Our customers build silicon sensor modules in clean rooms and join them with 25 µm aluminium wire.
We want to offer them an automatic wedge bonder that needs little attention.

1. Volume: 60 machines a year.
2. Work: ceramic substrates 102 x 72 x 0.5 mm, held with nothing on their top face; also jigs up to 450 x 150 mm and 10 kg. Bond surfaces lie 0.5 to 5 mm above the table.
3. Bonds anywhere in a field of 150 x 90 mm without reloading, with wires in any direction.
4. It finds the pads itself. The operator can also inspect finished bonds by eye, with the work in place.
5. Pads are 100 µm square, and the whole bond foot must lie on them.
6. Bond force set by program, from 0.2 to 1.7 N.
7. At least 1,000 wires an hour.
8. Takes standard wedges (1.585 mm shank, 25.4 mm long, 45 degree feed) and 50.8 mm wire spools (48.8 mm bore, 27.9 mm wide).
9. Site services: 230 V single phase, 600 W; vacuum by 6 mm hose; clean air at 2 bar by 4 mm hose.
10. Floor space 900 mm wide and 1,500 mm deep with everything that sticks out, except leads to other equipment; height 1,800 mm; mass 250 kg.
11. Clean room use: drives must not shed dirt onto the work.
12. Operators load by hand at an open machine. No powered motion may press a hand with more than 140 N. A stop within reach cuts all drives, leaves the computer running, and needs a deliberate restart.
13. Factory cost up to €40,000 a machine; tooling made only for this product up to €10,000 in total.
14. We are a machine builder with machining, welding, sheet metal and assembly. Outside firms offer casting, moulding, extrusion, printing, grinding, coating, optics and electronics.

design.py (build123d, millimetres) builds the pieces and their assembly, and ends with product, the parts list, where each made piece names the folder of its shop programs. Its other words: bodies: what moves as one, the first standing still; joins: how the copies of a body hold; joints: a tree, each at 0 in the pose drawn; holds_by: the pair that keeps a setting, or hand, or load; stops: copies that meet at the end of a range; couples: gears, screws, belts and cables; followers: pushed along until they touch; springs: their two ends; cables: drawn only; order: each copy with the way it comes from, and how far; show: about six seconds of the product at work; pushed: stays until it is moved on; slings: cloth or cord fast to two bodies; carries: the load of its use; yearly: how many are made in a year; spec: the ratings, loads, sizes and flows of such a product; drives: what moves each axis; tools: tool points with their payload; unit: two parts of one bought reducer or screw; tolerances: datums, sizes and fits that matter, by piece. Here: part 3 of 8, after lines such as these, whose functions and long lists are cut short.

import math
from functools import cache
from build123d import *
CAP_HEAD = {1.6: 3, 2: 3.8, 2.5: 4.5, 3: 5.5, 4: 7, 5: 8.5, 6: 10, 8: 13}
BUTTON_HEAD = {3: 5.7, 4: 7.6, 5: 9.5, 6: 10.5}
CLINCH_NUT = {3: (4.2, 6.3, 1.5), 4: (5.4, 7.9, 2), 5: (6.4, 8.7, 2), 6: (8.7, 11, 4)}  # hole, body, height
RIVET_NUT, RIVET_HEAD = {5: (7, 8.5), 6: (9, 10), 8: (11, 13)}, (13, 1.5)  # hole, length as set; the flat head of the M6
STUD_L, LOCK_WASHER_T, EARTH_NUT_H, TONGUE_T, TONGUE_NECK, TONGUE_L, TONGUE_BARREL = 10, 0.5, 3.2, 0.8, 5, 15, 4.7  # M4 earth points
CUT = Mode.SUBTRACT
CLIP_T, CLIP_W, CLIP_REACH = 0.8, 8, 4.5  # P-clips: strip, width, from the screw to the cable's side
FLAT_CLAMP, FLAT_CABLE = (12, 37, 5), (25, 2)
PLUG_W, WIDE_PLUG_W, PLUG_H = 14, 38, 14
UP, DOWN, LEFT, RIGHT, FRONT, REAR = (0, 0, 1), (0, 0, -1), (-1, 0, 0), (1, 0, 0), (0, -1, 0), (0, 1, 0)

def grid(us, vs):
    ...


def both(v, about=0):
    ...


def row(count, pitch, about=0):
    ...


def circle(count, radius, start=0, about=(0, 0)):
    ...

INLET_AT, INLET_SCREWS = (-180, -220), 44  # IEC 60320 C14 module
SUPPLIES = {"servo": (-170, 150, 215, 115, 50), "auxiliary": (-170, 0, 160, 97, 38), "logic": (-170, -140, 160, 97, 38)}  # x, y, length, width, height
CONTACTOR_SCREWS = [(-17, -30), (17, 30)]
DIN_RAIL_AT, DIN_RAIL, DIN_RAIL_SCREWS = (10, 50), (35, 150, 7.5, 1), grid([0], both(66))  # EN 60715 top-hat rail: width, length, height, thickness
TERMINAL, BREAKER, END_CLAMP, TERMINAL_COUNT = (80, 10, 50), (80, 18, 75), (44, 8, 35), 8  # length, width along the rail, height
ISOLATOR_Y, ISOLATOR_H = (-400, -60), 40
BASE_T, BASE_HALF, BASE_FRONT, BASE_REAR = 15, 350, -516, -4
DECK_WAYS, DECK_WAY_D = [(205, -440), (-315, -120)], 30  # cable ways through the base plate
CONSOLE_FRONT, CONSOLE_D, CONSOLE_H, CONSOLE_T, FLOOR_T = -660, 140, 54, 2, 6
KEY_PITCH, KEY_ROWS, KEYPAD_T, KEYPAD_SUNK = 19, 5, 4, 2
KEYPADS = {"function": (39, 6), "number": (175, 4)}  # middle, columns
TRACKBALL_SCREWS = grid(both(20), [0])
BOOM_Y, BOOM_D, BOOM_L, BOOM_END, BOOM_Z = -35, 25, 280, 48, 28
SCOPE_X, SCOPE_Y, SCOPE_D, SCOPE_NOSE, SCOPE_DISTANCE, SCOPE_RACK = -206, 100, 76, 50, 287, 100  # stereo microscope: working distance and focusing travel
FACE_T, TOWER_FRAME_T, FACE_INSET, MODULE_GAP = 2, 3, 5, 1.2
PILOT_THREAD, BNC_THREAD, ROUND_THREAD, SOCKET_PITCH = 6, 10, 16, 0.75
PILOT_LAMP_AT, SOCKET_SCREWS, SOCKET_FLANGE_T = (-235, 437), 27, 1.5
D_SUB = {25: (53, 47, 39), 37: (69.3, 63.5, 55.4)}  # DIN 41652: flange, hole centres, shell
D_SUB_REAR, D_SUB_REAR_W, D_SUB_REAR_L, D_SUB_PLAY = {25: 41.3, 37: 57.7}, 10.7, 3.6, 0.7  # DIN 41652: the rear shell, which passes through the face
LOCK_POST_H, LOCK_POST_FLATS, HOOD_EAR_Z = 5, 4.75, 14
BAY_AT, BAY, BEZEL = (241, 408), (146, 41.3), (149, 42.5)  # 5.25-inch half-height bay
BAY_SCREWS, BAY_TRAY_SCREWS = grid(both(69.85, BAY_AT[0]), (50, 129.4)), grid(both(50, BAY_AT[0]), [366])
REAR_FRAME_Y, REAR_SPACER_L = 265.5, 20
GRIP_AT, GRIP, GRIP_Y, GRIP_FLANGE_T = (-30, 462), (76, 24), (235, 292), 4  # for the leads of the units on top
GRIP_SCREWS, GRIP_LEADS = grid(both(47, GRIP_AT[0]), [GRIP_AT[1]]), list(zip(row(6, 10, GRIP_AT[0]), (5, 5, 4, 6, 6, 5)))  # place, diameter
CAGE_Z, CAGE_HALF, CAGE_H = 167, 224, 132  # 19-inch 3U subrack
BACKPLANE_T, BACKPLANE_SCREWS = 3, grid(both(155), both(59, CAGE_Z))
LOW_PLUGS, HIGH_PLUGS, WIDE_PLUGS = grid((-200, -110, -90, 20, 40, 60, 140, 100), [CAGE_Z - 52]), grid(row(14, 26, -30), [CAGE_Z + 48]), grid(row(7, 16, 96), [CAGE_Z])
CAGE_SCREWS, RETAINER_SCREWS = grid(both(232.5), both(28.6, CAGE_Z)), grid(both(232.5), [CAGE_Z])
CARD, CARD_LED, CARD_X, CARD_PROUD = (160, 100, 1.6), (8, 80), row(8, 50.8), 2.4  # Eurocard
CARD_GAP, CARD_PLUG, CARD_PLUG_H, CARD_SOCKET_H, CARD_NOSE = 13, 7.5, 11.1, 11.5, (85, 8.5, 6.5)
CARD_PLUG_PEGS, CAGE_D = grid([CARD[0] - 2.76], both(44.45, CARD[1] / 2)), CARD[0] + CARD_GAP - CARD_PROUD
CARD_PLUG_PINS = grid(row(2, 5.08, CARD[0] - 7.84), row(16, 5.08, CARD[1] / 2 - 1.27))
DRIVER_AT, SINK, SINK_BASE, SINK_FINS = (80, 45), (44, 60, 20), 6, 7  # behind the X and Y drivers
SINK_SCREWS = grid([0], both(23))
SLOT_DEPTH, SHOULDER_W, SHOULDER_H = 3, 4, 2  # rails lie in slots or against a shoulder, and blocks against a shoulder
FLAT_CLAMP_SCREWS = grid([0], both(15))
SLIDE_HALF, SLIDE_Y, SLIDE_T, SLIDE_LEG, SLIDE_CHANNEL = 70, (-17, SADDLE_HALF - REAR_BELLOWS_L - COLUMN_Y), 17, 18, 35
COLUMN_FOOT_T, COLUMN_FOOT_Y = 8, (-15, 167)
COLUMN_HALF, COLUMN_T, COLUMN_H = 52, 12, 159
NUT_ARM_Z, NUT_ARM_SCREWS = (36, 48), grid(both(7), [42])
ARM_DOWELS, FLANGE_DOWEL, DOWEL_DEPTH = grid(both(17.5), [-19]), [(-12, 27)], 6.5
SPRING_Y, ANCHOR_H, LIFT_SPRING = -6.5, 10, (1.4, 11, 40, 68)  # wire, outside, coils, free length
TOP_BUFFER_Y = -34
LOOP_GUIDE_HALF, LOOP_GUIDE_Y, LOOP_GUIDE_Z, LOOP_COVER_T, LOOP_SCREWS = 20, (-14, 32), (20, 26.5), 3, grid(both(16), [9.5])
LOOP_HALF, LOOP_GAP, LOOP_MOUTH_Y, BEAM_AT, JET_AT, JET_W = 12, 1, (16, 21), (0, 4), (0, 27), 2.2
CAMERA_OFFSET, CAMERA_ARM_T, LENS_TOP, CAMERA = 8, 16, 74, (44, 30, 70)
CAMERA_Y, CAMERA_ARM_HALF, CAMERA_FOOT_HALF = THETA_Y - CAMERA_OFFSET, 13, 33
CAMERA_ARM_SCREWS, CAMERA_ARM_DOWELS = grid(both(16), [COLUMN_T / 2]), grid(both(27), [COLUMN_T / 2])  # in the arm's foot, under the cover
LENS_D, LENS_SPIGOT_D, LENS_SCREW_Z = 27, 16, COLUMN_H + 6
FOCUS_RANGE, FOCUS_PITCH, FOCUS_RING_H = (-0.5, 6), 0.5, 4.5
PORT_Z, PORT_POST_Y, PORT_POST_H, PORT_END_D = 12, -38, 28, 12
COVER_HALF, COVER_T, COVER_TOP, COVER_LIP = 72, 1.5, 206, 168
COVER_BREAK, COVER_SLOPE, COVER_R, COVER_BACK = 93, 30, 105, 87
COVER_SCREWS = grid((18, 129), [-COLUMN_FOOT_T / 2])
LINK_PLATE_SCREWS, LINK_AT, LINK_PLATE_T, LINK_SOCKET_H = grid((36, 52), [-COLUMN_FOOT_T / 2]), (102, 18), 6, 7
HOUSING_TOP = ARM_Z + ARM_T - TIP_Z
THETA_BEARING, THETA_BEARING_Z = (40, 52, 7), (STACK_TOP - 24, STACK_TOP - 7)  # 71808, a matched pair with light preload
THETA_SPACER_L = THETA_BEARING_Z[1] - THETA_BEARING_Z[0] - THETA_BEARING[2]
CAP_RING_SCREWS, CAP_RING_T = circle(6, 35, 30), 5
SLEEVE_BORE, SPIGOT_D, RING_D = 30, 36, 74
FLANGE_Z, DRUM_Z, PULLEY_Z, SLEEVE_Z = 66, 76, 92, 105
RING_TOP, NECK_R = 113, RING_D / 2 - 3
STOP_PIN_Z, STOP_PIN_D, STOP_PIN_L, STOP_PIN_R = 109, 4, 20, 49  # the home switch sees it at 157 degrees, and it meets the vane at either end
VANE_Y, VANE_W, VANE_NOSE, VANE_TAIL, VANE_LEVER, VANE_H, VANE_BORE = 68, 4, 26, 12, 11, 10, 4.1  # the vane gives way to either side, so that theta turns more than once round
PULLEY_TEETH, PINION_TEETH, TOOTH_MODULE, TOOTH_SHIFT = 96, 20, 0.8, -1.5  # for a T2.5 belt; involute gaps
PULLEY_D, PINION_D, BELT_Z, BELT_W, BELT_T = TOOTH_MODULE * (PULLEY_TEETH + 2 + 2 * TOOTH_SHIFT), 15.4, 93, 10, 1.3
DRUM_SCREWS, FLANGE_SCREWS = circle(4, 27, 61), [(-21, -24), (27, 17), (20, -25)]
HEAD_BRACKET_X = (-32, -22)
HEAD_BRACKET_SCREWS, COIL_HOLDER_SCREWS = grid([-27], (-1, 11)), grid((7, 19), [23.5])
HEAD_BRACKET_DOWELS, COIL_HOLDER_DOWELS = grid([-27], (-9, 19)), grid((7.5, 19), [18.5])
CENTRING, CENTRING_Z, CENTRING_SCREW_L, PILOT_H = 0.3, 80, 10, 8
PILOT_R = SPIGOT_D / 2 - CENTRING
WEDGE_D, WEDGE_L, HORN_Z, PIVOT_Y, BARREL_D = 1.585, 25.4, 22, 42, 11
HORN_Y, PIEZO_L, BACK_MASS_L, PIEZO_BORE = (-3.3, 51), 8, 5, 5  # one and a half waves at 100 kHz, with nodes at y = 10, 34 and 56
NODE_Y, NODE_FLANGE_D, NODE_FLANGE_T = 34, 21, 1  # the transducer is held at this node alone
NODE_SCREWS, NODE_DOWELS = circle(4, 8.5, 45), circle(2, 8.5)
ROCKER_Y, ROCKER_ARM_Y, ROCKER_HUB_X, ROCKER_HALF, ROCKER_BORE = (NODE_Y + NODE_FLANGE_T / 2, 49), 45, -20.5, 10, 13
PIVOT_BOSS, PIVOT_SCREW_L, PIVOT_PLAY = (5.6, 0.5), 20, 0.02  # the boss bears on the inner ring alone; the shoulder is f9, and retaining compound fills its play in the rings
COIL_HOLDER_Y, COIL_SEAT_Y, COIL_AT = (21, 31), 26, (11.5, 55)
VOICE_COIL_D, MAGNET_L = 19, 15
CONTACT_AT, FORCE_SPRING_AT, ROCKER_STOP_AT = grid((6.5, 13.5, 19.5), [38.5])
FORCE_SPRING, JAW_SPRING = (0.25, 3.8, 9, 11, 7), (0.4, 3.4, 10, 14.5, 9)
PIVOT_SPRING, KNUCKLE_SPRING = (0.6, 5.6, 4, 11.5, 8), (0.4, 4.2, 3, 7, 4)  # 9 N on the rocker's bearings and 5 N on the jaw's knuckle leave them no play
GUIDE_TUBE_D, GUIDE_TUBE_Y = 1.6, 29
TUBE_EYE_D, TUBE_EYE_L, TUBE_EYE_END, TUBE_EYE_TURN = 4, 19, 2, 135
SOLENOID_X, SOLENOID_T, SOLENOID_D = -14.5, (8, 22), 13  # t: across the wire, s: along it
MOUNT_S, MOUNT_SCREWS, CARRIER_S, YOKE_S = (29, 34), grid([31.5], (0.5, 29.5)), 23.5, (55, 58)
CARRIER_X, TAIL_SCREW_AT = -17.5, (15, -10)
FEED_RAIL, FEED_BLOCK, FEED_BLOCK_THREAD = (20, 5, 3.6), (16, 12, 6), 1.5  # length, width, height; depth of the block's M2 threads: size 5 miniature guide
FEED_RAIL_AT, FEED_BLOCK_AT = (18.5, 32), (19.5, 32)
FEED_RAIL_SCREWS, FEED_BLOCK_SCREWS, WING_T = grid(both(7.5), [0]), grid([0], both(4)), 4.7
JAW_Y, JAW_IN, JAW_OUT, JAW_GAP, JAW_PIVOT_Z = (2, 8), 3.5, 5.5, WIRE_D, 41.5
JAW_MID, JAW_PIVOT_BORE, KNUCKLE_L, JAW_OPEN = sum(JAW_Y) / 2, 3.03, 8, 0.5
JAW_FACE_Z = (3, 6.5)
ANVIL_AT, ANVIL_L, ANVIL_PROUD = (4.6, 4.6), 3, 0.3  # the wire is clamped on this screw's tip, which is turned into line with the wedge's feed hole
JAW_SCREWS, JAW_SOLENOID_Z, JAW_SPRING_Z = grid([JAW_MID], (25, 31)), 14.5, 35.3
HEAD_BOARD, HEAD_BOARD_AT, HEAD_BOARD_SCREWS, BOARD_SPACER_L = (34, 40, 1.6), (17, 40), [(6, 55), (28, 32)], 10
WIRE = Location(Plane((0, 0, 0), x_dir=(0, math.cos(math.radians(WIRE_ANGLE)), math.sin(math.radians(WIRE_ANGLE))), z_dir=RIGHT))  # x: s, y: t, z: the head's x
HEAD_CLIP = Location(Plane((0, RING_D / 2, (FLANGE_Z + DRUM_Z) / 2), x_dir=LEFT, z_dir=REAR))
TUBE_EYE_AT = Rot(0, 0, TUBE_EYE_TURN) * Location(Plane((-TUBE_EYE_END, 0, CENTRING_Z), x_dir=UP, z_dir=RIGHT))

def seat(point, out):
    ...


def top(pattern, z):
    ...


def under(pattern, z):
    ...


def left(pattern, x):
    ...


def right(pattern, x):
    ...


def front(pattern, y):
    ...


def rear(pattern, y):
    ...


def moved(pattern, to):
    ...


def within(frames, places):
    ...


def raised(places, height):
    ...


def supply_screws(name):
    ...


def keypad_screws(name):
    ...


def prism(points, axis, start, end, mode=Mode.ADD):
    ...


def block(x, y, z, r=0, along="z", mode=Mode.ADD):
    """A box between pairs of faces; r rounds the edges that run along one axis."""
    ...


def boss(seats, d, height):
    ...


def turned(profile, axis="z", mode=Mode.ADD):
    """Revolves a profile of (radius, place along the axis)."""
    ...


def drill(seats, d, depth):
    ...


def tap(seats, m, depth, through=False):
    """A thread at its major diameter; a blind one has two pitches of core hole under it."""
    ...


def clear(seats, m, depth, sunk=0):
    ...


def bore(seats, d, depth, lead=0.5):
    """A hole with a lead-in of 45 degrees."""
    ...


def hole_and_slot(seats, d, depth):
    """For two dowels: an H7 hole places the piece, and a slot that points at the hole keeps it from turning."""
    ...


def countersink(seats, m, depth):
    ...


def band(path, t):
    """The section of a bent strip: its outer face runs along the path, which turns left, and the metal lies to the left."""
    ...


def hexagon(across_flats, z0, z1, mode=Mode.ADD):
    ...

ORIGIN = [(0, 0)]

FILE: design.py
@cache
def make_loop_guide():
    """The wire comes in and goes out by the cross slot, over two round shoulders; the jet's groove opens between them."""
    (z0, z1), (low, high), edge = LOOP_GUIDE_Z, LOOP_MOUTH_Y, LOOP_GUIDE_HALF + 1
    side = [(LOOP_HALF, LOOP_GUIDE_Y[0] - 1), (LOOP_HALF, low, 4), (edge, low), (edge, high), (JET_W / 2, high), (JET_W / 2, JET_AT[1] - 3), (3, JET_AT[1] - 3, 1.1), (3, JET_AT[1] + 3, 1.1)]
    with BuildPart() as guide:
        block(both(LOOP_GUIDE_HALF), LOOP_GUIDE_Y, LOOP_GUIDE_Z, 2)
        boss(top(LOOP_SCREWS, 0), 7, z0)  # legs
        prism(side + [(-p[0], *p[1:]) for p in side[::-1]], "z", z1 - LOOP_GAP, z1, CUT)
        tap(top([JET_AT], z1), 5, z1 - z0, True)
        drill(top([BEAM_AT], z1), 4.5, z1 - z0)
        clear(top(LOOP_SCREWS, z1), 3, z1)
    return guide.part


@cache
def make_loop_cover():
    z = LOOP_GUIDE_Z[1]
    with BuildPart() as cover:
        block(both(LOOP_GUIDE_HALF), LOOP_GUIDE_Y, (z, z + LOOP_COVER_T), 2)
        clear(under(LOOP_SCREWS, z), 3, LOOP_COVER_T)
    return cover.part


@cache
def make_camera_arm():
    z, w, foot = COLUMN_H + CAMERA_ARM_T, CAMERA_ARM_HALF, CAMERA_FOOT_HALF
    side = [(w, CAMERA_Y - 15, 9), (w, -SHOULDER_H, 7), (foot, -SHOULDER_H, 2), (foot, COLUMN_T, 2)]
    with BuildPart() as arm:
        prism(side + [(-x, y, r) for x, y, r in side[::-1]], "z", COLUMN_H, z)
        bore(top([(0, CAMERA_Y)], z), LENS_SPIGOT_D + 0.05, CAMERA_ARM_T)
        tap(left([(CAMERA_Y, LENS_SCREW_Z)], -w), 4, 8, True)
        clear(top(CAMERA_ARM_SCREWS, z), 5, CAMERA_ARM_T, 5.2)
        hole_and_slot(under(CAMERA_ARM_DOWELS, COLUMN_H), 4, DOWEL_DEPTH)
        tap(under([(0, SPRING_Y)], COLUMN_H), 4, 8.5)
        tap(under([(0, TOP_BUFFER_Y)], COLUMN_H), 5, 8)
        clear(under([(0, PORT_POST_Y - 8)], COLUMN_H), 3, CAMERA_ARM_T, 5)
    return arm.part


@cache
def make_lamp_post():
    """Its slot keeps the lens tube from turning, and ends the focusing travel."""
    low, high = (PORT_Z + end for end in FOCUS_RANGE)
    with BuildPart() as post:
        prism([(-11, 0), (11, 0), (11, PORT_POST_H, 4), (-11, PORT_POST_H, 4)], "y", -12, 4)
        with BuildSketch(Plane.XZ.offset(-4)):
            with Locations((0, (low + high) / 2)):
                SlotOverall(high - low + PORT_END_D, PORT_END_D + 0.1, rotation=90)
        extrude(amount=7, mode=CUT)
        block(both(11), (-12, -3), (5.5, PORT_POST_H), mode=CUT)
        tap(under([(0, -8)], 0), 3, 5.5, True)
    return post.part


def cover_path(bottom):
    """The cover's outer face from the side: up the back, round the shoulder, along the top and down the lip."""
    slope, back = math.radians(COVER_SLOPE), math.radians(COVER_BACK)
    run = 20 + COVER_R * math.tan((back - slope) / 2)
    y, z = COVER_BREAK + run * math.cos(slope), COVER_TOP - run * math.sin(slope)
    return [(y + (z - bottom) / math.tan(back), bottom), (y, z, COVER_R), (COVER_BREAK, COVER_TOP, 2 * COVER_T), (SLIDE_Y[0], COVER_TOP, 2 * COVER_T), (SLIDE_Y[0], COVER_LIP)]


@cache
def make_head_cover():
    with BuildPart() as cover:
        prism(band(cover_path(22), COVER_T), "x", *both(COVER_HALF - COVER_T))
        block((-62, 16), (SLIDE_Y[0], SLIDE_Y[0] + COVER_T), (COVER_LIP - 5, COVER_LIP + 16), 2, "y", CUT)  # over the camera arm
    return cover.part


@cache
def make_head_cover_side():
    with BuildPart() as side:
        prism(cover_path(-COLUMN_FOOT_T)[:-1] + [(SLIDE_Y[0], -COLUMN_FOOT_T)], "x", 0, COVER_T)
        block((0, COVER_T), (COLUMN_FOOT_Y[1] - 0.5, 180), (-COLUMN_FOOT_T, 1), mode=CUT)
        clear(left(COVER_SCREWS, 0), 3, COVER_T)
    return side.part


@cache
def make_link_plate():
    (x, z), y = LINK_AT, COLUMN_FOOT_Y[1]
    with BuildPart() as plate:
        prism([(30, -COLUMN_FOOT_T), (x + 29, -COLUMN_FOOT_T, 2), (x + 29, z + 12, 2), (x - 29, z + 12, 2), (x - 29, 0, 1), (30, 0)], "y", y, y + LINK_PLATE_T)
        clear(front(LINK_PLATE_SCREWS, y), 3, LINK_PLATE_T)
        tap(front(grid(both(D_SUB[25][1] / 2, x), [z]), y), 3, LINK_PLATE_T, True)
    return plate.part


# ================================================================ theta axis
STOP_PIN_SEAT = seat((0, -RING_D / 2, STOP_PIN_Z), FRONT)


def centring_seats(radius, z):
    return [seat((x, y, z), (x, y, 0)) for x, y in circle(4, radius)]


@cache
def make_theta_sleeve():
    inside, spigot, journal, r, end = SLEEVE_BORE / 2, SPIGOT_D / 2 - 0.02, THETA_BEARING[0] / 2, RING_D / 2, HOUSING_TOP + 9
    with BuildPart() as sleeve:
        turned([(inside, 86), (spigot - 0.5, 86), (spigot, 86.5), (spigot, SLEEVE_Z), (r, SLEEVE_Z), (r, RING_TOP), (NECK_R, RING_TOP), (NECK_R, SLEEVE_Z + 11),
                (journal + 1.7, SLEEVE_Z + 11), (journal + 1.7, THETA_BEARING_Z[0]), (journal, THETA_BEARING_Z[0]), (journal, end - 1), (journal - 1, end), (inside, end)])
        tap(under(DRUM_SCREWS, SLEEVE_Z), 3, 6.5)
        drill([STOP_PIN_SEAT], STOP_PIN_D, r - STOP_PIN_R + STOP_PIN_L + 1.5)  # H7
    return sleeve.part


@cache
def make_stop_vane():
    with BuildPart() as vane:
        with BuildSketch() as plan:
            Circle(5)
            with Locations((0, (VANE_TAIL - VANE_NOSE) / 2)):
                SlotCenterToCenter(VANE_NOSE + VANE_TAIL, VANE_W, rotation=90)
            fillet(plan.vertices().filter_by_position(Axis.Y, -5, 5).filter_by_position(Axis.X, -VANE_W, VANE_W), 2.2)
        extrude(amount=VANE_H - 0.2)
        bore(under(ORIGIN, 0), VANE_BORE, VANE_H, 0.3)
    return vane.part


def spacer(inside, outside, stock):
    """Inner and outer are ground together, equal within 0.002, so that the matched bearings keep their preload; stock: on each end."""
    with BuildPart() as ring:
        boss(top(ORIGIN, -stock), outside, THETA_SPACER_L + 2 * stock)
        drill(under(ORIGIN, 0), inside, 20)
    return ring.part


@cache
def make_inner_spacer(stock=0):
    return spacer(THETA_BEARING[0] + 0.1, 43.6, stock)


@cache
def make_outer_spacer(stock=0):
    return spacer(48.4, THETA_BEARING[1] - 0.1, stock)


@cache
def make_cap_ring():
    with BuildPart() as ring:
        turned([(24.5, 0), (40, 0), (40, CAP_RING_T - 1), (39, CAP_RING_T), (31, CAP_RING_T), (31, 14), (28, 17), (17, 17), (17, 11), (24.5, 11)])
        clear(top(CAP_RING_SCREWS, CAP_RING_T), 3, CAP_RING_T)
    return ring.part


def toothed(teeth, tip_d, root_d, tip_gap, root_gap):
    points = []
    for k in range(teeth):
        for d, half in ((tip_d, -tip_gap), (root_d, -root_gap), (root_d, root_gap), (tip_d, tip_gap)):
            turn = 2 * math.pi * (k + 0.5) / teeth + half / d
            points.append((d / 2 * math.cos(turn), d / 2 * math.sin(turn)))
    return points


@cache
def make_theta_pulley():
    height = SLEEVE_Z - PULLEY_Z
    with BuildPart() as pulley:
        prism(toothed(PULLEY_TEETH, PULLEY_D, PULLEY_D - 4.5 * TOOTH_MODULE, 1.8, 0.8), "z", 0, height)
        bore(top(ORIGIN, height), SPIGOT_D, height)
        clear(top(DRUM_SCREWS, height), 3, height)
    return pulley.part


@cache
def make_drum():
    r, inside, height = RING_D / 2, SPIGOT_D / 2, PULLEY_Z - DRUM_Z
    with BuildPart() as drum:
        turned([(inside + 0.5, 0), (r - 0.5, 0), (r, 0.5), (r, height - 0.5), (r - 0.5, height), (inside + 0.5, height), (inside, height - 0.5), (inside, 0.5)])
        clear(under(DRUM_SCREWS, 0), 3, height, 4)
        tap(under(FLANGE_SCREWS, 0), 3, 7.5)
        drill(under(FLANGE_DOWEL, 0), 3, DOWEL_DEPTH)  # H7
        tap(centring_seats(r, CENTRING_Z - DRUM_Z), 3, r - inside + 1, True)
        clear(centring_seats(r, CENTRING_Z - DRUM_Z), 3, r - inside - CENTRING_SCREW_L)
    return drum.part


# ================================================================ bond head
@cache
def make_head_flange():
    r, t, high = RING_D / 2, DRUM_Z - FLANGE_Z, DRUM_Z + PILOT_H
    with BuildPart() as part:
        turned([(14, FLANGE_Z), (r - 1, FLANGE_Z), (r, FLANGE_Z + 1), (r, DRUM_Z), (PILOT_R, DRUM_Z), (PILOT_R, high - 0.5), (PILOT_R - 0.5, high), (14, high)])
        drill(under(FLANGE_SCREWS, FLANGE_Z), 3 + 2 * CENTRING, t)
        bore(top(FLANGE_DOWEL, DRUM_Z), 3 + 2 * CENTRING, t)  # the dowel only keys the head
        clear(top(HEAD_BRACKET_SCREWS, DRUM_Z), 3, t, 4)
        clear(top(COIL_HOLDER_SCREWS, DRUM_Z), 2, t, 3.5)
        drill(top(HEAD_BRACKET_DOWELS + COIL_HOLDER_DOWELS, DRUM_Z), 3, t)  # H7
        drill(raised(TUBE_EYE_AT, TUBE_EYE_END + PILOT_R), TUBE_EYE_D + 0.1, 6)
        tap([HEAD_CLIP], 3, 6.5)
    return part.part


@cache
def make_tube_eye():
    """Holds the wire's tube on the theta axis."""
    with BuildPart() as eye:
        boss(top(ORIGIN, 0), TUBE_EYE_D, TUBE_EYE_L)
        drill(right([(0, TUBE_EYE_END)], TUBE_EYE_D / 2), GUIDE_TUBE_D + 0.2, TUBE_EYE_D)
    return eye.part


@cache
def make_head_bracket():
    x0, x1 = HEAD_BRACKET_X
    finger = [(-3, 48, 5.5), (-21, 30, 2), (-15, 24, 2), (-1, 38, 2.2)]  # along the wire, for the clamp's guide
    with BuildPart() as bracket:
        prism([(-14, FLANGE_Z), (-14, FLANGE_Z - 9, 2), (-3, FLANGE_Z - 9, 2.2), *finger, (22, 15, 4), (PIVOT_Y + 8, 14, 7), (PIVOT_Y + 8, 32, 7), (24, 54, 6), (24, FLANGE_Z)], "x", x0, x1)
        drill(left([(PIVOT_Y, HORN_Z)], x0), 8.99, x1 - x0)  # 9 N7
        clear(within(WIRE, under(MOUNT_SCREWS, x0)), 2, x1 - x0, 2)
        clear(within(WIRE, under(moved(FEED_RAIL_SCREWS, FEED_RAIL_AT), x0)), 2, x1 - x0, 1)
        tap(top(HEAD_BRACKET_SCREWS, FLANGE_Z), 3, 7)
        bore(top(HEAD_BRACKET_DOWELS, FLANGE_Z), 3, DOWEL_DEPTH, 0.3)  # H7
        tap(left(HEAD_BOARD_SCREWS, x0), 2.5, 5.5)
    return bracket.part


def on_rocker(pattern):
    """On its front face, about the horn's axis."""
    return front(moved(pattern, (0, HORN_Z)), ROCKER_Y[0])

@cache
def make_rocker():
    (y0, y1), w, low, high = ROCKER_Y, ROCKER_HALF, HORN_Z - ROCKER_HALF, HORN_Z + ROCKER_HALF
    hub = [(-w, HORN_Z + 5, 2.1), (ROCKER_HUB_X, HORN_Z + 5), (ROCKER_HUB_X, HORN_Z - 5), (-w, HORN_Z - 5, 2.1)]
    arm = [(w, 24, 2.1), (23, 34, 3), (23, 43, 3), (16, 60, 3), (7, 60, 3), (3, 44, 3), (3, high, 2.1)]
    with BuildPart() as rocker:
        prism([*hub, (-w, low, 2), (w, low, 2), *arm, (-w, high, 2)], "y", y0, y1)
        prism([(-5, high), (w, high), (w, low), (24, low), (24, 61), (-5, 61)], "y", y0, ROCKER_ARM_Y, CUT)
        bore(on_rocker(ORIGIN), ROCKER_BORE, y1 - y0, 0.3)  # the barrel swings free in it
        tap(on_rocker(NODE_SCREWS), 2, 5.8)
        drill(on_rocker(NODE_DOWELS), 2, 5.5)  # H7
        boss(left([(PIVOT_Y, HORN_Z)], ROCKER_HUB_X), *PIVOT_BOSS)
        tap(left([(PIVOT_Y, HORN_Z)], ROCKER_HUB_X - PIVOT_BOSS[1]), 3, 6.3)
        clear(rear([COIL_AT], y1), 2, y1 - ROCKER_ARM_Y)
        drill(rear(moved([FORCE_SPRING_AT, ROCKER_STOP_AT], (0, 0.25)), y1), 3.1, y1 - ROCKER_ARM_Y)  # clear of their screws over the whole lift
    return rocker.part


@cache
def make_horn():
    (y0, y1), r, (near, far) = HORN_Y, BARREL_D / 2, both(NODE_FLANGE_T / 2, NODE_Y)
    with BuildPart() as horn:
        turned([(0, y0), (2, y0), (2, 3), (3.8, near), (NODE_FLANGE_D / 2, near), (NODE_FLANGE_D / 2, far), (r, far), (r, y1), (0, y1)], "y")
        clear(front(NODE_SCREWS, near), 2, NODE_FLANGE_T)
        drill(front(NODE_DOWELS, near), 2, NODE_FLANGE_T)  # H7
        tap(rear(ORIGIN, y1), 4, 8.5)
        drill(top(ORIGIN, 2), 1.6, 4)  # H7, for the wedge
        tap(front(ORIGIN, y0), 1.6, -y0, True)
        drill([Pos(0, 0, -HORN_Z) * WIRE * seat((40, 0, 0), RIGHT)], 1.2, 18)  # the wire passes through
    return horn.part


@cache
def make_back_mass():
    inside, r = PIEZO_BORE / 2 + 0.05, BARREL_D / 2
    with BuildPart() as mass:
        turned([(inside, 0), (r, 0), (r, BACK_MASS_L - 0.5), (r - 0.5, BACK_MASS_L), (inside, BACK_MASS_L)])
    return mass.part


@cache
def make_coil_holder():
    (y0, y1), shelf = COIL_HOLDER_Y, COIL_AT[1] - VOICE_COIL_D / 2 - 1
    with BuildPart() as holder:
        prism([(3, FLANGE_Z), (3, 42, 2.1), (-3, 42, 1), (-3, 33, 1), (23, 33, 3), (23, FLANGE_Z)], "y", y0, y1)
        block((0, 24), (COIL_SEAT_Y, y1), (shelf, FLANGE_Z), mode=CUT)
        block((3, 23), (y0 - 6, y0), (FLANGE_Z - 4.5, FLANGE_Z))  # foot
        bore(top(COIL_HOLDER_DOWELS, FLANGE_Z), 3, 4.5, 0.3)  # H7
        countersink(front([COIL_AT], y0), 3, COIL_SEAT_Y - y0)
        tap(front([CONTACT_AT], y0), 3, y1 - y0, True)
        tap(front([FORCE_SPRING_AT, ROCKER_STOP_AT], y0), 2, y1 - y0, True)
        tap(top(COIL_HOLDER_SCREWS, FLANGE_Z), 2, 4.2)
        drill(top([(0, GUIDE_TUBE_Y)], 42), GUIDE_TUBE_D, 9)  # grips the wire's guide tube
    return holder.part


@cache
def make_solenoid_mount():
    """Like carrier and yoke, in the wire's frame."""
    with BuildPart() as mount:
        block(MOUNT_S, (-2, 32), (HEAD_BRACKET_X[1], -8))
        tap(left(grid(SOLENOID_T, [SOLENOID_X]), MOUNT_S[0]), 6, MOUNT_S[1] - MOUNT_S[0], True)
        tap(under(MOUNT_SCREWS, HEAD_BRACKET_X[1]), 2, 4.8)
        tap(left([TAIL_SCREW_AT], MOUNT_S[0]), 2, MOUNT_S[1] - MOUNT_S[0], True)  # its screw shortens the feed, to set the tail
    return mount.part


WING_X = HEAD_BRACKET_X[1] + FEED_BLOCK[2]


@cache
def make_clamp_carrier():
    s0, s1, (t0, t1) = CARRIER_S, MOUNT_S[0], both(FEED_BLOCK[1] / 2 + 0.5, FEED_BLOCK_AT[1])
    with BuildPart() as carrier:
        prism([(s1, 4.5), (s1, t1, 1.5), (15, t1, 1.5), (15, t0, 1.5), (s0, t0, 1.6), (s0, 17, 1.6), (18.5, 17, 1.5), (18.5, 11.6, 1.5), (s0, 11.6, 1.6), (s0, 4.5)], "z", CARRIER_X, -JAW_OUT)
        block((14, s1), (t0 - 2, t1), (WING_X + WING_T, -JAW_OUT), mode=CUT)  # the wing that lies on the guide
        block((14, s1), (t0, t1), (CARRIER_X, WING_X), mode=CUT)
        block((s0 - 2, s1), (20.2, t0), (-JAW_OUT - 1.5, -JAW_OUT), mode=CUT)  # room for the tip of the spring's screw
        clear(right(grid(SOLENOID_T, [SOLENOID_X]), s1), 2, s1 - s0)
        clear(top(moved(FEED_BLOCK_SCREWS, FEED_BLOCK_AT), WING_X + WING_T), 2, WING_T)
        clear(within(WIRE.inverse(), left(JAW_SCREWS, CARRIER_X)), 2, 13)
    return carrier.part


@cache
def make_yoke():
    with BuildPart() as yoke:
        block(YOKE_S, (4, 26), both(3.5, SOLENOID_X), 3, "x")
        clear(left(grid(SOLENOID_T, [SOLENOID_X]), YOKE_S[0]), 2, 3)
    return yoke.part


def jaw(side, face, heel):
    """One jaw with its half of the knuckle: the fixed one on the left, with its lug in front."""
    z, (low, high) = JAW_PIVOT_Z, JAW_FACE_Z
    profile = [(face, low), (face, high), (JAW_IN, 11, 2), (JAW_IN, z - 3, 1.6), (-3, z - 3, 2.8), (-3, z + 3, 2.8), (JAW_OUT, z + 3, 2), (JAW_OUT, 10.5), *heel]
    prism([(side * p[0], *p[1:]) for p in profile], "y", *JAW_Y)
    block((-side * 4, side * JAW_IN), (JAW_Y[0], JAW_MID) if side > 0 else (JAW_MID, JAW_Y[1]), (z - 6, z + 3), mode=CUT)


@cache
def make_fixed_jaw():
    with BuildPart() as part:
        jaw(-1, JAW_GAP / 2 + ANVIL_PROUD, [(ANVIL_L, JAW_FACE_Z[1], 1.6), (ANVIL_L, JAW_FACE_Z[0])])
        tap(left([ANVIL_AT], -ANVIL_L), 1.6, ANVIL_L, True)
        tap(rear([(0, JAW_PIVOT_Z)], JAW_MID), 2, JAW_MID - JAW_Y[0], True)
        tap(left(JAW_SCREWS + [(JAW_MID, JAW_SPRING_Z)], -JAW_OUT), 2, JAW_OUT - JAW_IN, True)
        tap(left([(JAW_MID, JAW_SOLENOID_Z)], -JAW_OUT), 4, JAW_OUT - JAW_IN, True)
    return part.part


@cache
def make_moving_jaw(pivot_bore=JAW_PIVOT_BORE):
    with BuildPart() as part:
        jaw(1, JAW_GAP / 2, [(0.9, JAW_FACE_Z[0])])
        low, high = both(3, JAW_PIVOT_Z)
        prism([(-3, low, 2.8), (JAW_OUT, low), (JAW_OUT, high, 2), (-3, high, 2.8)], "y", JAW_Y[1], JAW_MID + KNUCKLE_L)
        drill(front([(0, JAW_PIVOT_Z)], JAW_MID), pivot_bore, KNUCKLE_L)
        drill(right([(JAW_MID, JAW_SPRING_Z)], JAW_OUT), 2.4, JAW_OUT - JAW_IN)
        clear(right([(JAW_MID, JAW_SOLENOID_Z)], JAW_OUT), 1.6, JAW_OUT - JAW_IN)
    return part.part


def coil_spring(wire, outside, length):
    with BuildPart() as spring:
        boss(top(ORIGIN, 0), outside, length)
        drill(under(ORIGIN, 0), outside - 2 * wire, length)
    return spring.part


LIFT_SPRING_L = COLUMN_H - NUT_ARM_Z[1] - 2 * ANCHOR_H


@cache
def make_lift_spring():
    return coil_spring(*LIFT_SPRING[:2], LIFT_SPRING_L)


@cache
def make_force_spring():
    return coil_spring(*FORCE_SPRING[:2], FORCE_SPRING[4])


@cache
def make_jaw_spring():
    return coil_spring(*JAW_SPRING[:2], JAW_SPRING[4])


@cache
def make_pivot_spring():
    return coil_spring(*PIVOT_SPRING[:2], PIVOT_SPRING[4])


@cache
def make_knuckle_spring():
    return coil_spring(*KNUCKLE_SPRING[:2], KNUCKLE_SPRING[4])


def head_board_holes():
    return [(HEAD_BOARD_AT[0] - y, z - HEAD_BOARD_AT[1]) for y, z in HEAD_BOARD_SCREWS]


@cache
def make_head_board():
    with BuildPart() as board:
        block(both(HEAD_BOARD[0] / 2), both(HEAD_BOARD[1] / 2), (0, HEAD_BOARD[2]))
        drill(under(head_board_holes(), 0), 2.7, HEAD_BOARD[2])
    return board.part


# ================================================================ standard parts
def size_of(standard):
    return [float(v) for v in standard.split(" M")[1].split("x")]


@cache
def make_screw(standard):
    m, length = size_of(standard)
    r, tip, kind = m / 2, 0.12 * m, standard.split()[0]
    if kind == "ISO4762":
        head, high = [(r, 0), (CAP_HEAD[m] / 2, 0), (CAP_HEAD[m] / 2, 0.9 * m), (CAP_HEAD[m] / 2 - 0.1 * m, m)], m
    elif kind == "ISO7380":
        head, high = [(r, 0), (BUTTON_HEAD[m] / 2, 0), (BUTTON_HEAD[m] / 2, 0.08 * m), (0.75 * m, 0.37 * m), (0.42 * m, 0.55 * m)], 0.55 * m
    elif kind == "ISO10642":
        head, high = [(r, -0.62 * m), (1.12 * m, 0)], 0
    else:
        head, high = [(r, 0)], 0
    with BuildPart() as screw:
        turned([(0, -length), (r - tip, -length), (r, tip - length), *head, (0, high)])
        hexagon({"ISO4762": 0.8, "ISO4026": 0.5}.get(kind, 0.6) * m, high - 0.42 * m, high, CUT)
    return screw.part


@cache
def make_nut(m, across_flats, height):
    with BuildPart() as nut:
        hexagon(across_flats, 0, height)
        r = across_flats / 2
        turned([(m / 2, 0), (r - 0.3, 0), (1.2 * r, 0.12 * r + 0.17), (1.2 * r, height - 0.12 * r - 0.17), (r - 0.3, height), (m / 2, height)], mode=Mode.INTERSECT)
    return nut.part


@cache
def make_clinch_nut(m):
    shank, body, height = CLINCH_NUT[m]
    with BuildPart() as nut:
        turned([(m / 2, -0.9), (shank / 2, -0.9), (shank / 2, 0), (body / 2, 0), (body / 2, height), (m / 2, height)])
    return nut.part


@cache
def make_rivet_nut(m, head=None):  # drawn without the fold that setting raises behind the wall
    body, length = RIVET_NUT[m]
    with BuildPart() as nut:
        boss(under(ORIGIN, 0), body, length)
        if head:
            boss(top(ORIGIN, 0), *head)
        drill(under(ORIGIN, -length), m, 2 * length)
    return nut.part


@cache
def make_clinch_stud():
    with BuildPart() as stud:
        turned([(0, 0), (2, 0), (2, STUD_L - 0.48), (1.52, STUD_L), (0, STUD_L)])
    return stud.part


@cache
def make_ring_tongue():
    with BuildPart() as tongue:
        boss(top(ORIGIN, 0), 8, TONGUE_T)
        block((0, TONGUE_NECK + 1), both(2), (0, TONGUE_T))
        boss(right([(0, TONGUE_BARREL / 2)], TONGUE_NECK), TONGUE_BARREL - 0.2, TONGUE_L - TONGUE_NECK)
        drill(right([(0, TONGUE_BARREL / 2)], TONGUE_L), 3, TONGUE_L - TONGUE_NECK - 1)
        drill(top(ORIGIN, TONGUE_T), 4.3, TONGUE_T)
    return tongue.part


@cache
def make_ring(inside, outside, height):
    with BuildPart() as ring:
        boss(top(ORIGIN, 0), outside, height)
        drill(under(ORIGIN, 0), inside, height)
    return ring.part


@cache
def make_inner_ring(d, outside, width):
    return make_ring(d, round(d + 0.32 * (outside - d), 1), width)


@cache
def make_outer_ring(d, outside, width, flanged=False):
    r, land, shield = outside / 2, outside / 2 - 0.16 * (outside - d), round(d + 0.32 * (outside - d), 1) / 2 + 0.3
    rim = [(r + 0.65, 0), (r + 0.65, 1), (r, 1)] if flanged else [(r, 0)]
    with BuildPart() as ring:
        turned([(shield, 0.3), (land, 0.3), (land, 0), *rim, (r, width), (land, width), (land, width - 0.3), (shield, width - 0.3)])
    return ring.part


@cache
def make_stepped(*steps):
    """A round part from steps of (diameter, from, to) along z."""
    with BuildPart() as part:
        for d, z0, z1 in steps:
            boss(top(ORIGIN, z0), d, z1 - z0)
    return part.part


@cache
def make_hex_spacer(m, length):
    with BuildPart() as part:
        hexagon({2.5: 5, 3: 5.5, 4: 7}[m], 0, length)
        boss(under(ORIGIN, 0), m, 1.5 * m)
        drill(top(ORIGIN, length), m, 2.2 * m)
    return part.part


@cache
def make_shoulder_screw(d, length, m, thread, play=0):
    r = (d - play) / 2
    with BuildPart() as screw:
        turned([(0, -length - thread), (m / 2, -length - thread), (m / 2, -length), (r, -length), (r, 0), (0.8 * d, 0), (0.8 * d, 0.5 * d), (0, 0.5 * d)])
        hexagon(0.6 * d, 0.15 * d, 0.5 * d, CUT)
    return screw.part


@cache
def make_dowel(d, length):
    r, lead = d / 2, 0.1 * d
    with BuildPart() as dowel:
        turned([(0, 0), (r - lead, 0), (r, 2 * lead), (r, length - 2 * lead), (r - lead, length), (0, length)])
    return dowel.part


@cache
def make_p_clip(d):
    """The screw is at the origin, and the cable runs along y."""
    ring = rear([(CLIP_REACH + d / 2, CLIP_T + d / 2)], -CLIP_W / 2)
    with BuildPart() as clip:
        block((-CLIP_W / 2, CLIP_REACH + d / 2), both(CLIP_W / 2), (0, 2 * CLIP_T))
        boss(ring, d + 2 * CLIP_T - 0.1, CLIP_W)
        drill(raised(ring, CLIP_W), d, CLIP_W)
        clear(top(ORIGIN, 2 * CLIP_T), 3, 2 * CLIP_T)
    return clip.part


@cache
def make_flat_clamp():
    length, width, height = FLAT_CLAMP
    with BuildPart() as clamp:
        block(both(length / 2), both(width / 2), (0, height), 2)
        block(both(length / 2), both(FLAT_CABLE[0] / 2), (0, FLAT_CABLE[1]), mode=CUT)
        countersink(top(FLAT_CLAMP_SCREWS, height), 3, height)
    return clamp.part


def keyed(width):
    u, v = width / 2, 4
    return [(-u, -v), (u, -v), (u, v - 2), (u - 2, v), (-u, v)]


@cache
def make_header(width):  # keyed
    with BuildPart() as header:
        block(both(width / 2 + 1), both(5), (0, 9))
        prism(keyed(width), "z", 1, 9, CUT)
    return header.part


@cache
def make_keyed_plug(width):
    with BuildPart() as plug:
        prism(keyed(width), "z", 1, PLUG_H)
    return plug.part


@cache
def make_o_ring():
    with BuildPart() as ring:
        Torus(2.75, 0.75)
    return ring.part


# ================================================================ bought units: cabinet and console
@cache
def make_levelling_foot():
    with BuildPart() as foot:
        turned([(0, 0), (30, 0), (30, 6), (12, 16), (6, 16), (6, 70), (0, 70)])
    return foot.part


@cache
def make_isolator():
    with BuildPart() as isolator:
        turned([(0, -12), (4, -12), (4, 0), (20, 0), (20, 3), (18, ISOLATOR_H / 2), (20, ISOLATOR_H - 3), (20, ISOLATOR_H), (0, ISOLATOR_H)])
        drill(top(ORIGIN, ISOLATOR_H), 8, 12)
    return isolator.part


@cache
def make_door_latch():
    with BuildPart() as latch:
        turned([(0, -12), (3, -12), (3, 0), (12, 0), (12, 3), (9, 7), (0, 7)])
        prism([(-15, 7), (15, 7), (15, 16, 4), (-15, 16, 4)], "y", -1.5, 1.5)  # wing
    return latch.part


@cache
def make_supply(name):
    length, width, height = SUPPLIES[name][2:]
    with BuildPart() as supply:
        block(both(length / 2), both(width / 2), (0, height))
        block((length / 2 - 14, length / 2), both(width / 2 - 8), (18, height), mode=CUT)  # terminal strip
        drill(under(supply_screws(name), 0), 4, 6)
    return supply.part


@cache
def make_transformer():
    with BuildPart() as transformer:
        turned([(0, 0), (72, 0, 12), (72, 70, 12), (0, 70)])
        drill(under(ORIGIN, 0), 8, 20)
    return transformer.part


@cache
def make_contactor():
    with BuildPart() as contactor:
        block(both(22.5), both(37), (0, 60))
        block(both(22.5), both(20), (60, 85))
        drill(under(CONTACTOR_SCREWS, 0), 4, 8)
    return contactor.part


@cache
def make_din_rail():
    width, length, height, t = DIN_RAIL
    side = [(width / 2 - 4, 0), (width / 2 - 4, height - t), (width / 2, height - t), (width / 2, height), (width / 2 - 4 - t, height), (width / 2 - 4 - t, t)]
    with BuildPart() as rail:
        prism(side + [(-x, z) for x, z in side[::-1]], "y", *both(length / 2))
        clear(top(DIN_RAIL_SCREWS, t), 4, t)
    return rail.part


def rail_unit(unit, levels):
    """A housing in steps, whose foot hooks round the rail's edges."""
    (length, width, height), (rail, _, land, t) = unit, DIN_RAIL
    steps = [(length / 2 - 10 * (k + inward), height - 10 * (levels - 1 - k)) for k in range(levels) for inward in (0, 1)][:-1]
    side = [(rail / 2, land), (rail / 2, land - t), (rail / 2 - 2, land - t), (rail / 2 - 2, 4), (length / 2, 4), *steps]
    with BuildPart() as part:
        prism(side + [(-x, z) for x, z in side[::-1]], "y", *both(width / 2))
    return part.part


@cache
def make_mains_terminal():
    """Its three levels are earth, neutral and line, from below."""
    return rail_unit(TERMINAL, 3)


@cache
def make_breaker():
    with BuildPart() as breaker:
        add(rail_unit(BREAKER, 2))
        block((0, 8), both(6), (BREAKER[2], BREAKER[2] + 7))  # lever
    return breaker.part


@cache
def make_end_clamp():
    return rail_unit(END_CLAMP, 1)


@cache
def make_mains_inlet():
    with BuildPart() as inlet:
        block(both(26), both(34), (0, 3), 5)
        block(both(14.5), both(30.5), (-70, 0), 2)
        prism([(-12, -26), (12, -26), (12, -15), (7, -10), (-7, -10), (-12, -15)], "z", -14, 3, CUT)
        block(both(10), (10, 26), (3, 7))  # switch
        clear(top(grid(both(INLET_SCREWS / 2), [0]), 3), 3, 3)
    return inlet.part


@cache
def make_vacuum_inlet():
    with BuildPart() as union:
        hexagon(17, 0, 3)
        turned([(0, -16), (6, -16), (6, 0), (5.5, 0), (5.5, 13), (0, 13)])
        drill(top(ORIGIN, 13), 4, 29)
    return union.part


@cache
def make_deck_grommet():
    r = DECK_WAY_D / 2
    with BuildPart() as grommet:
        turned([(r - 2, -BASE_T), (r + 0.2, -BASE_T), (r + 0.2, 0), (r + 3, 0), (r + 3, 1.5), (r - 2, 1.5)])
    return grommet.part


@cache
def make_keypad(name):
    columns = KEYPADS[name][1]
    xs, ys = row(columns, KEY_PITCH), row(KEY_ROWS, KEY_PITCH)
    wide, empty = {"function": ([(0, 0)], [(0, 1), (2, 1)]), "number": ([(0, 0), (1.5, 0), (0, 1), (1.5, 1)], [(i, j) for i in range(4) for j in (0, 1)])}[name]
    empty = empty + [(int(i) + k, j) for i, j in wide for k in (0, 1)]
    with BuildPart() as pad:
        block(both(columns * KEY_PITCH / 2), both(KEY_ROWS * KEY_PITCH / 2), (0, KEYPAD_T))
        with BuildSketch(Plane.XY.offset(KEYPAD_T)):
            with Locations(*[(xs[i], ys[j]) for i in range(columns) for j in range(KEY_ROWS) if (i, j) not in empty]):
                Circle(7.5)
            with Locations(*[(xs[0] + (i + (0.25 if name == "number" else 0.5)) * KEY_PITCH, ys[j]) for i, j in wide]):
                SlotOverall(25 if name == "number" else 32, 15)
        extrude(amount=2.5, taper=30)
        drill(under(keypad_screws(name), 0), 3, 3.7)
    return pad.part


@cache
def make_trackball_case():
    height = CONSOLE_H - FLOOR_T
    with BuildPart() as case:
        turned([(0, 0), (31, 0), (31, height), (35, height), (33, height + 2.5), (0, height + 2.5)])
        with Locations((0, 0, height - 8)):
            Sphere(28.5, mode=CUT)
        drill(under(TRACKBALL_SCREWS, 0), 4, 8)
    return case.part


@cache
def make_trackball():
    with BuildPart() as ball:
        with Locations((0, 0, CONSOLE_H - FLOOR_T - 8)):
            Sphere(28.48)
    return ball.part


@cache
def make_trackball_key():
    with BuildPart() as key:
        block(both(9.5), both(9.5), (0, 2.5), 1)
        boss(top(ORIGIN, 2.5), 13, 1.5)
        boss(under(ORIGIN, 0), 12, 12)
    return key.part


@cache
def make_reset_button():
    r = ROUND_THREAD / 2
    with BuildPart() as button:
        turned([(0, -24), (r - 1, -24), (r - 1, -14), (r, -14), (r, 0), (r + 1.5, 0), (r + 1, 2), (r - 1.5, 2), (r - 1.5, 1.5), (0, 1.5)])
    return button.part


@cache
def make_clamp_knob():
    with BuildPart() as knob:
        turned([(0, -18), (3, -18), (3, 0), (7, 0), (12, 3), (12, 12, 2), (0, 12)])
    return knob.part


@cache
def make_focus_mount():
    """The boom runs along x; the ring takes the microscope's 76 mm body."""
    rack = (SCOPE_Y - SCOPE_D / 2 - 18, SCOPE_Y - SCOPE_D / 2 - 6)
    with BuildPart() as mount:
        block(both(20), (-26, rack[0] + 2), both(24), 6, "x")
        block(both(15), rack, both(SCOPE_RACK / 2 + 15, SCOPE_RISE))
        block(both(15), (rack[0], SCOPE_Y), both(12, SCOPE_RISE))
        boss(top([(0, SCOPE_Y)], SCOPE_RISE - 12), SCOPE_D + 16, 24)
        drill(top([(0, SCOPE_Y)], SCOPE_RISE + 12), SCOPE_D, 24)
        boss(left([(36, 0)], -20) + right([(36, 0)], 20), 36, 24)  # focusing knobs
        drill(right(ORIGIN, 20), BOOM_D + 0.1, 40)
        drill(front(ORIGIN, -26), 6, 26)
    return mount.part


@cache
def make_microscope():
    r = SCOPE_D / 2
    with BuildPart() as scope:
        turned([(0, 2 - SCOPE_NOSE), (24, 2 - SCOPE_NOSE), (24, -SCOPE_NOSE), (28, -SCOPE_NOSE), (r, -30), (r, 24), (r + 3, 24), (r + 3, 90, 4), (0, 90)])
        block(both(45), both(28), (90, 135), 12)
        boss(top(grid(both(31), [0]), 135), 28, 55)  # eyepieces
    return scope.part


# ================================================================ bought units: tower
@cache
def make_d_socket(pins):
    length, centres, shell = D_SUB[pins]
    with BuildPart() as socket:
        block(both(length / 2), both(6.3), (0, 1), 1)
        block(both(shell / 2), both(4.2), (1, 7), 2.5)
        block(both(shell / 2 - 1), both(3.2), (6, 7), 1.5, mode=CUT)
        block(both(D_SUB_REAR[pins] / 2), both(D_SUB_REAR_W / 2), (-D_SUB_REAR_L, 0), 2)
        block(both(shell / 2), both(4.2), (-9, -D_SUB_REAR_L), 2)
        clear(top(grid(both(centres / 2), [0]), 1), 3, 1)
    return socket.part


@cache
def make_d_plug(pins, metal=False):
    (length, centres, shell), low = D_SUB[pins], 1 + LOCK_POST_H
    half, waist = length / 2, centres / 2 - 3.5
    ear = [(waist, 4), (waist, low), (half, low), (half, HOOD_EAR_Z), (waist, HOOD_EAR_Z)]
    with BuildPart() as plug:
        prism([*ear, (half - 8, 48, 3), (-4, 48, 3), (-waist, 26, 3), *[(-x, z) for x, z in ear[::-1]]], "y", -7.5, 7.5)
        block(both(shell / 2), both(4.2), (4, 7), 2.5, mode=CUT)
        clear(top(grid(both(centres / 2), [0]), HOOD_EAR_Z), 3, HOOD_EAR_Z - low)
        if metal:
            block((half, half + 2), both(7.5), (low, HOOD_EAR_Z - 3))  # lip
            boss(front([(half - 11, 24)], -7.5), 4.5, 0.8)  # screw of the hood
    return plug.part


@cache
def make_lock_post():
    with BuildPart() as post:
        hexagon(LOCK_POST_FLATS, 0, LOCK_POST_H)
        boss(under(ORIGIN, 0), 3, 6)
        drill(top(ORIGIN, LOCK_POST_H), 3, LOCK_POST_H - 0.4)
    return post.part


@cache
def make_flanged_socket():
    with BuildPart() as socket:
        prism([(-21, 0, 3.5), (-5, -12, 10), (5, -12, 10), (21, 0, 3.5), (5, 12, 10), (-5, 12, 10)], "z", 0, SOCKET_FLANGE_T)
        turned([(0, -12), (ROUND_THREAD / 2, -12), (ROUND_THREAD / 2, 10), (ROUND_THREAD / 2 - 1.2, 10), (ROUND_THREAD / 2 - 1.2, 4), (0, 4)])
        clear(top(grid(both(SOCKET_SCREWS / 2), [0]), SOCKET_FLANGE_T), 3, SOCKET_FLANGE_T)
    return socket.part


@cache
def make_round_socket(thread, flange_d, nose_d, nose):
    with BuildPart() as socket:
        turned([(0, -12), (thread / 2, -12), (thread / 2, 0), (flange_d / 2, 0), (flange_d / 2, 2.5), (nose_d / 2, 2.5), (nose_d / 2, nose), (nose_d / 2 - 1.2, nose), (nose_d / 2 - 1.2, 4), (0, 4)])
    return socket.part


@cache
def make_round_plug(nose_d, nose, length, angled=False):
    r = nose_d / 2
    with BuildPart() as plug:
        if angled:
            turned([(r, 4), (r + 2, 4), (r + 2, length, 4), (0, length), (0, nose), (r, nose)])
            boss(left([(0, length - 9)], 0), 15, 24)
            boss(left([(0, length - 9)], -24), 9, 28)
        else:
            turned([(r, 4), (r + 2, 4), (r + 2, nose + 8), (r, nose + 10), (0.7 * r, length), (0, length), (0, nose), (r, nose)])
    return plug.part


@cache
def make_disk_drive():
    w, h = BAY[0] / 2, BAY[1] / 2
    with BuildPart() as drive:
        block(both(w), (0, 150), both(h))
        block(both(BEZEL[0] / 2), (-3, FACE_T), both(BEZEL[1] / 2))
        block(both(51.5), (-3, -2.4), both(13), mode=CUT)
        block(both(46), (-3, 12), (2, 6), mode=CUT)
        block(both(18), (-3, 2), (-3, 9), mode=CUT)
        block((26, 40), (-5.5, -2.4), (-9, -4))
        block(both(2.5, -30), (-3, -2.4), both(1, -7))  # lamp
        drill(under([(x - BAY_AT[0], y) for x, y in BAY_SCREWS], -h), 3, 6)
    return drive.part


CAGE_REAR = REAR_FRAME_Y + TOWER_FRAME_T
CARD_REAR = CAGE_REAR + CARD_PROUD
BACKPLANE_Y = CAGE_REAR - CAGE_D - BACKPLANE_T
HEADERS, WIDE_HEADERS = ([Location(Plane((x, BACKPLANE_Y, z), x_dir=along, z_dir=FRONT)) for x, z in pattern] for pattern, along in ((LOW_PLUGS + HIGH_PLUGS, RIGHT), (WIDE_PLUGS, UP)))


@cache
def make_card_cage():
    y = (CAGE_REAR - CAGE_D, CAGE_REAR)
    with BuildPart() as cage:
        block(both(CAGE_HALF), y, both(CAGE_H / 2, CAGE_Z))
        block(both(241.3), (CAGE_REAR, CAGE_REAR + 2.5), both(CAGE_H / 2, CAGE_Z))
        block(both(CAGE_HALF - 2), (y[0], y[1] + 3), both(CARD[1] / 2 - 2, CAGE_Z), mode=CUT)
        for x0, x1 in zip([-CAGE_HALF - 3] + CARD_X, CARD_X + [CAGE_HALF + 3]):
            block((x0 + 5, x1 - 5), (y[0] + 20, y[1] - 14), both(CAGE_H, CAGE_Z), mode=CUT)  # open between the card guides
        for x in CARD_X:
            block((x - CARD[2] - 0.1, x + 0.1), (CARD_REAR - CARD[0] - 0.1, y[1] + 3), both(CARD[1] / 2 + 0.1, CAGE_Z), mode=CUT)
        tap(front(BACKPLANE_SCREWS, y[0]), 3, 9)
        clear(rear(CAGE_SCREWS, CAGE_REAR + 2.5), 5, 2.5)
        clear(rear(RETAINER_SCREWS, CAGE_REAR + 2.5), 4, 2.5)
    return cage.part


@cache
def make_backplane_board():
    y = CAGE_REAR - CAGE_D
    with BuildPart() as plane:
        block(both(CAGE_HALF), (y - BACKPLANE_T, y), both(CAGE_H / 2 - 2, CAGE_Z))
        clear(rear(BACKPLANE_SCREWS, y), 3, BACKPLANE_T)
        length, width, nose = CARD_NOSE
        for x in CARD_X:  # DIN 41612 sockets
            middle = x - CARD[2] - CARD_PLUG_H / 2
            block(both(width / 2 + 1, middle), (y, y + CARD_SOCKET_H - nose), both(length / 2 + 5, CAGE_Z))
            block(both(width / 2, middle), (y, y + CARD_SOCKET_H), both(length / 2, CAGE_Z))
        for places, width in ((HEADERS, PLUG_W), (WIDE_HEADERS, WIDE_PLUG_W)):
            with Locations(*places):
                add(make_header(width))
    return plane.part


def make_cord_grip():  # its two halves and rubber inserts are drawn as one
    (x, z), (width, height) = GRIP_AT, GRIP
    with BuildPart() as grip:
        block(both(width / 2, x), GRIP_Y, both(height / 2, z), 2, "y")
        block(both(width / 2 + 15, x), (CAGE_REAR, CAGE_REAR + GRIP_FLANGE_T), both(height / 2, z), 2, "y")
        for u, d in GRIP_LEADS:
            drill(front([(u, z)], GRIP_Y[0]), d, GRIP_Y[1] - GRIP_Y[0])
        clear(front(GRIP_SCREWS, CAGE_REAR), 4, GRIP_FLANGE_T)
    return grip.part


@cache
def make_card_plug():
    """DIN 41612, angled; about the corner of its card."""
    (length, width, nose), tip, z, y = CARD_NOSE, CARD[0] + CARD_PLUG, CARD[2], CARD[1] / 2
    with BuildPart() as plug:
        block((CARD[0] - 4, tip), both(length / 2 + 1.3, y), (z, z + CARD_PLUG_H))
        block((CARD[0] - 6, CARD[0]), both(47, y), (z, z + 6))
        block((CARD[0] - 11.5, CARD[0]), both(41, y), (z, z + 6))  # the angled pins
        boss(under(CARD_PLUG_PEGS, z), 2.8, z)
        boss(under(CARD_PLUG_PINS, z), 1.4, z + 1)
        block((tip - nose, tip), both(length / 2 + 0.1, y), both(width / 2 + 0.1, z + CARD_PLUG_H / 2), mode=CUT)
    return plug.part


@cache
def make_heat_sink():
    """Its fins stand upright in the cage."""
    width, length, height = SINK
    with BuildPart() as sink:
        block(both(width / 2), both(length / 2), (0, SINK_BASE))
        for x in row(SINK_FINS, (width - 2) / (SINK_FINS - 1)):
            block(both(1, x), both(length / 2), (SINK_BASE, height))
        drill(under(SINK_SCREWS, 0), 3, SINK_BASE - 1)
    return sink.part


@cache
def make_computer_card():
    with BuildPart() as card:
        block((0, CARD[0]), (0, CARD[1]), (0, CARD[2]))
        add(make_card_plug())
        for x, y in grid((30, 75, 115), (28, 70)):
            block(both(13, x), both(13, y), (CARD[2], 5))
    return card.part
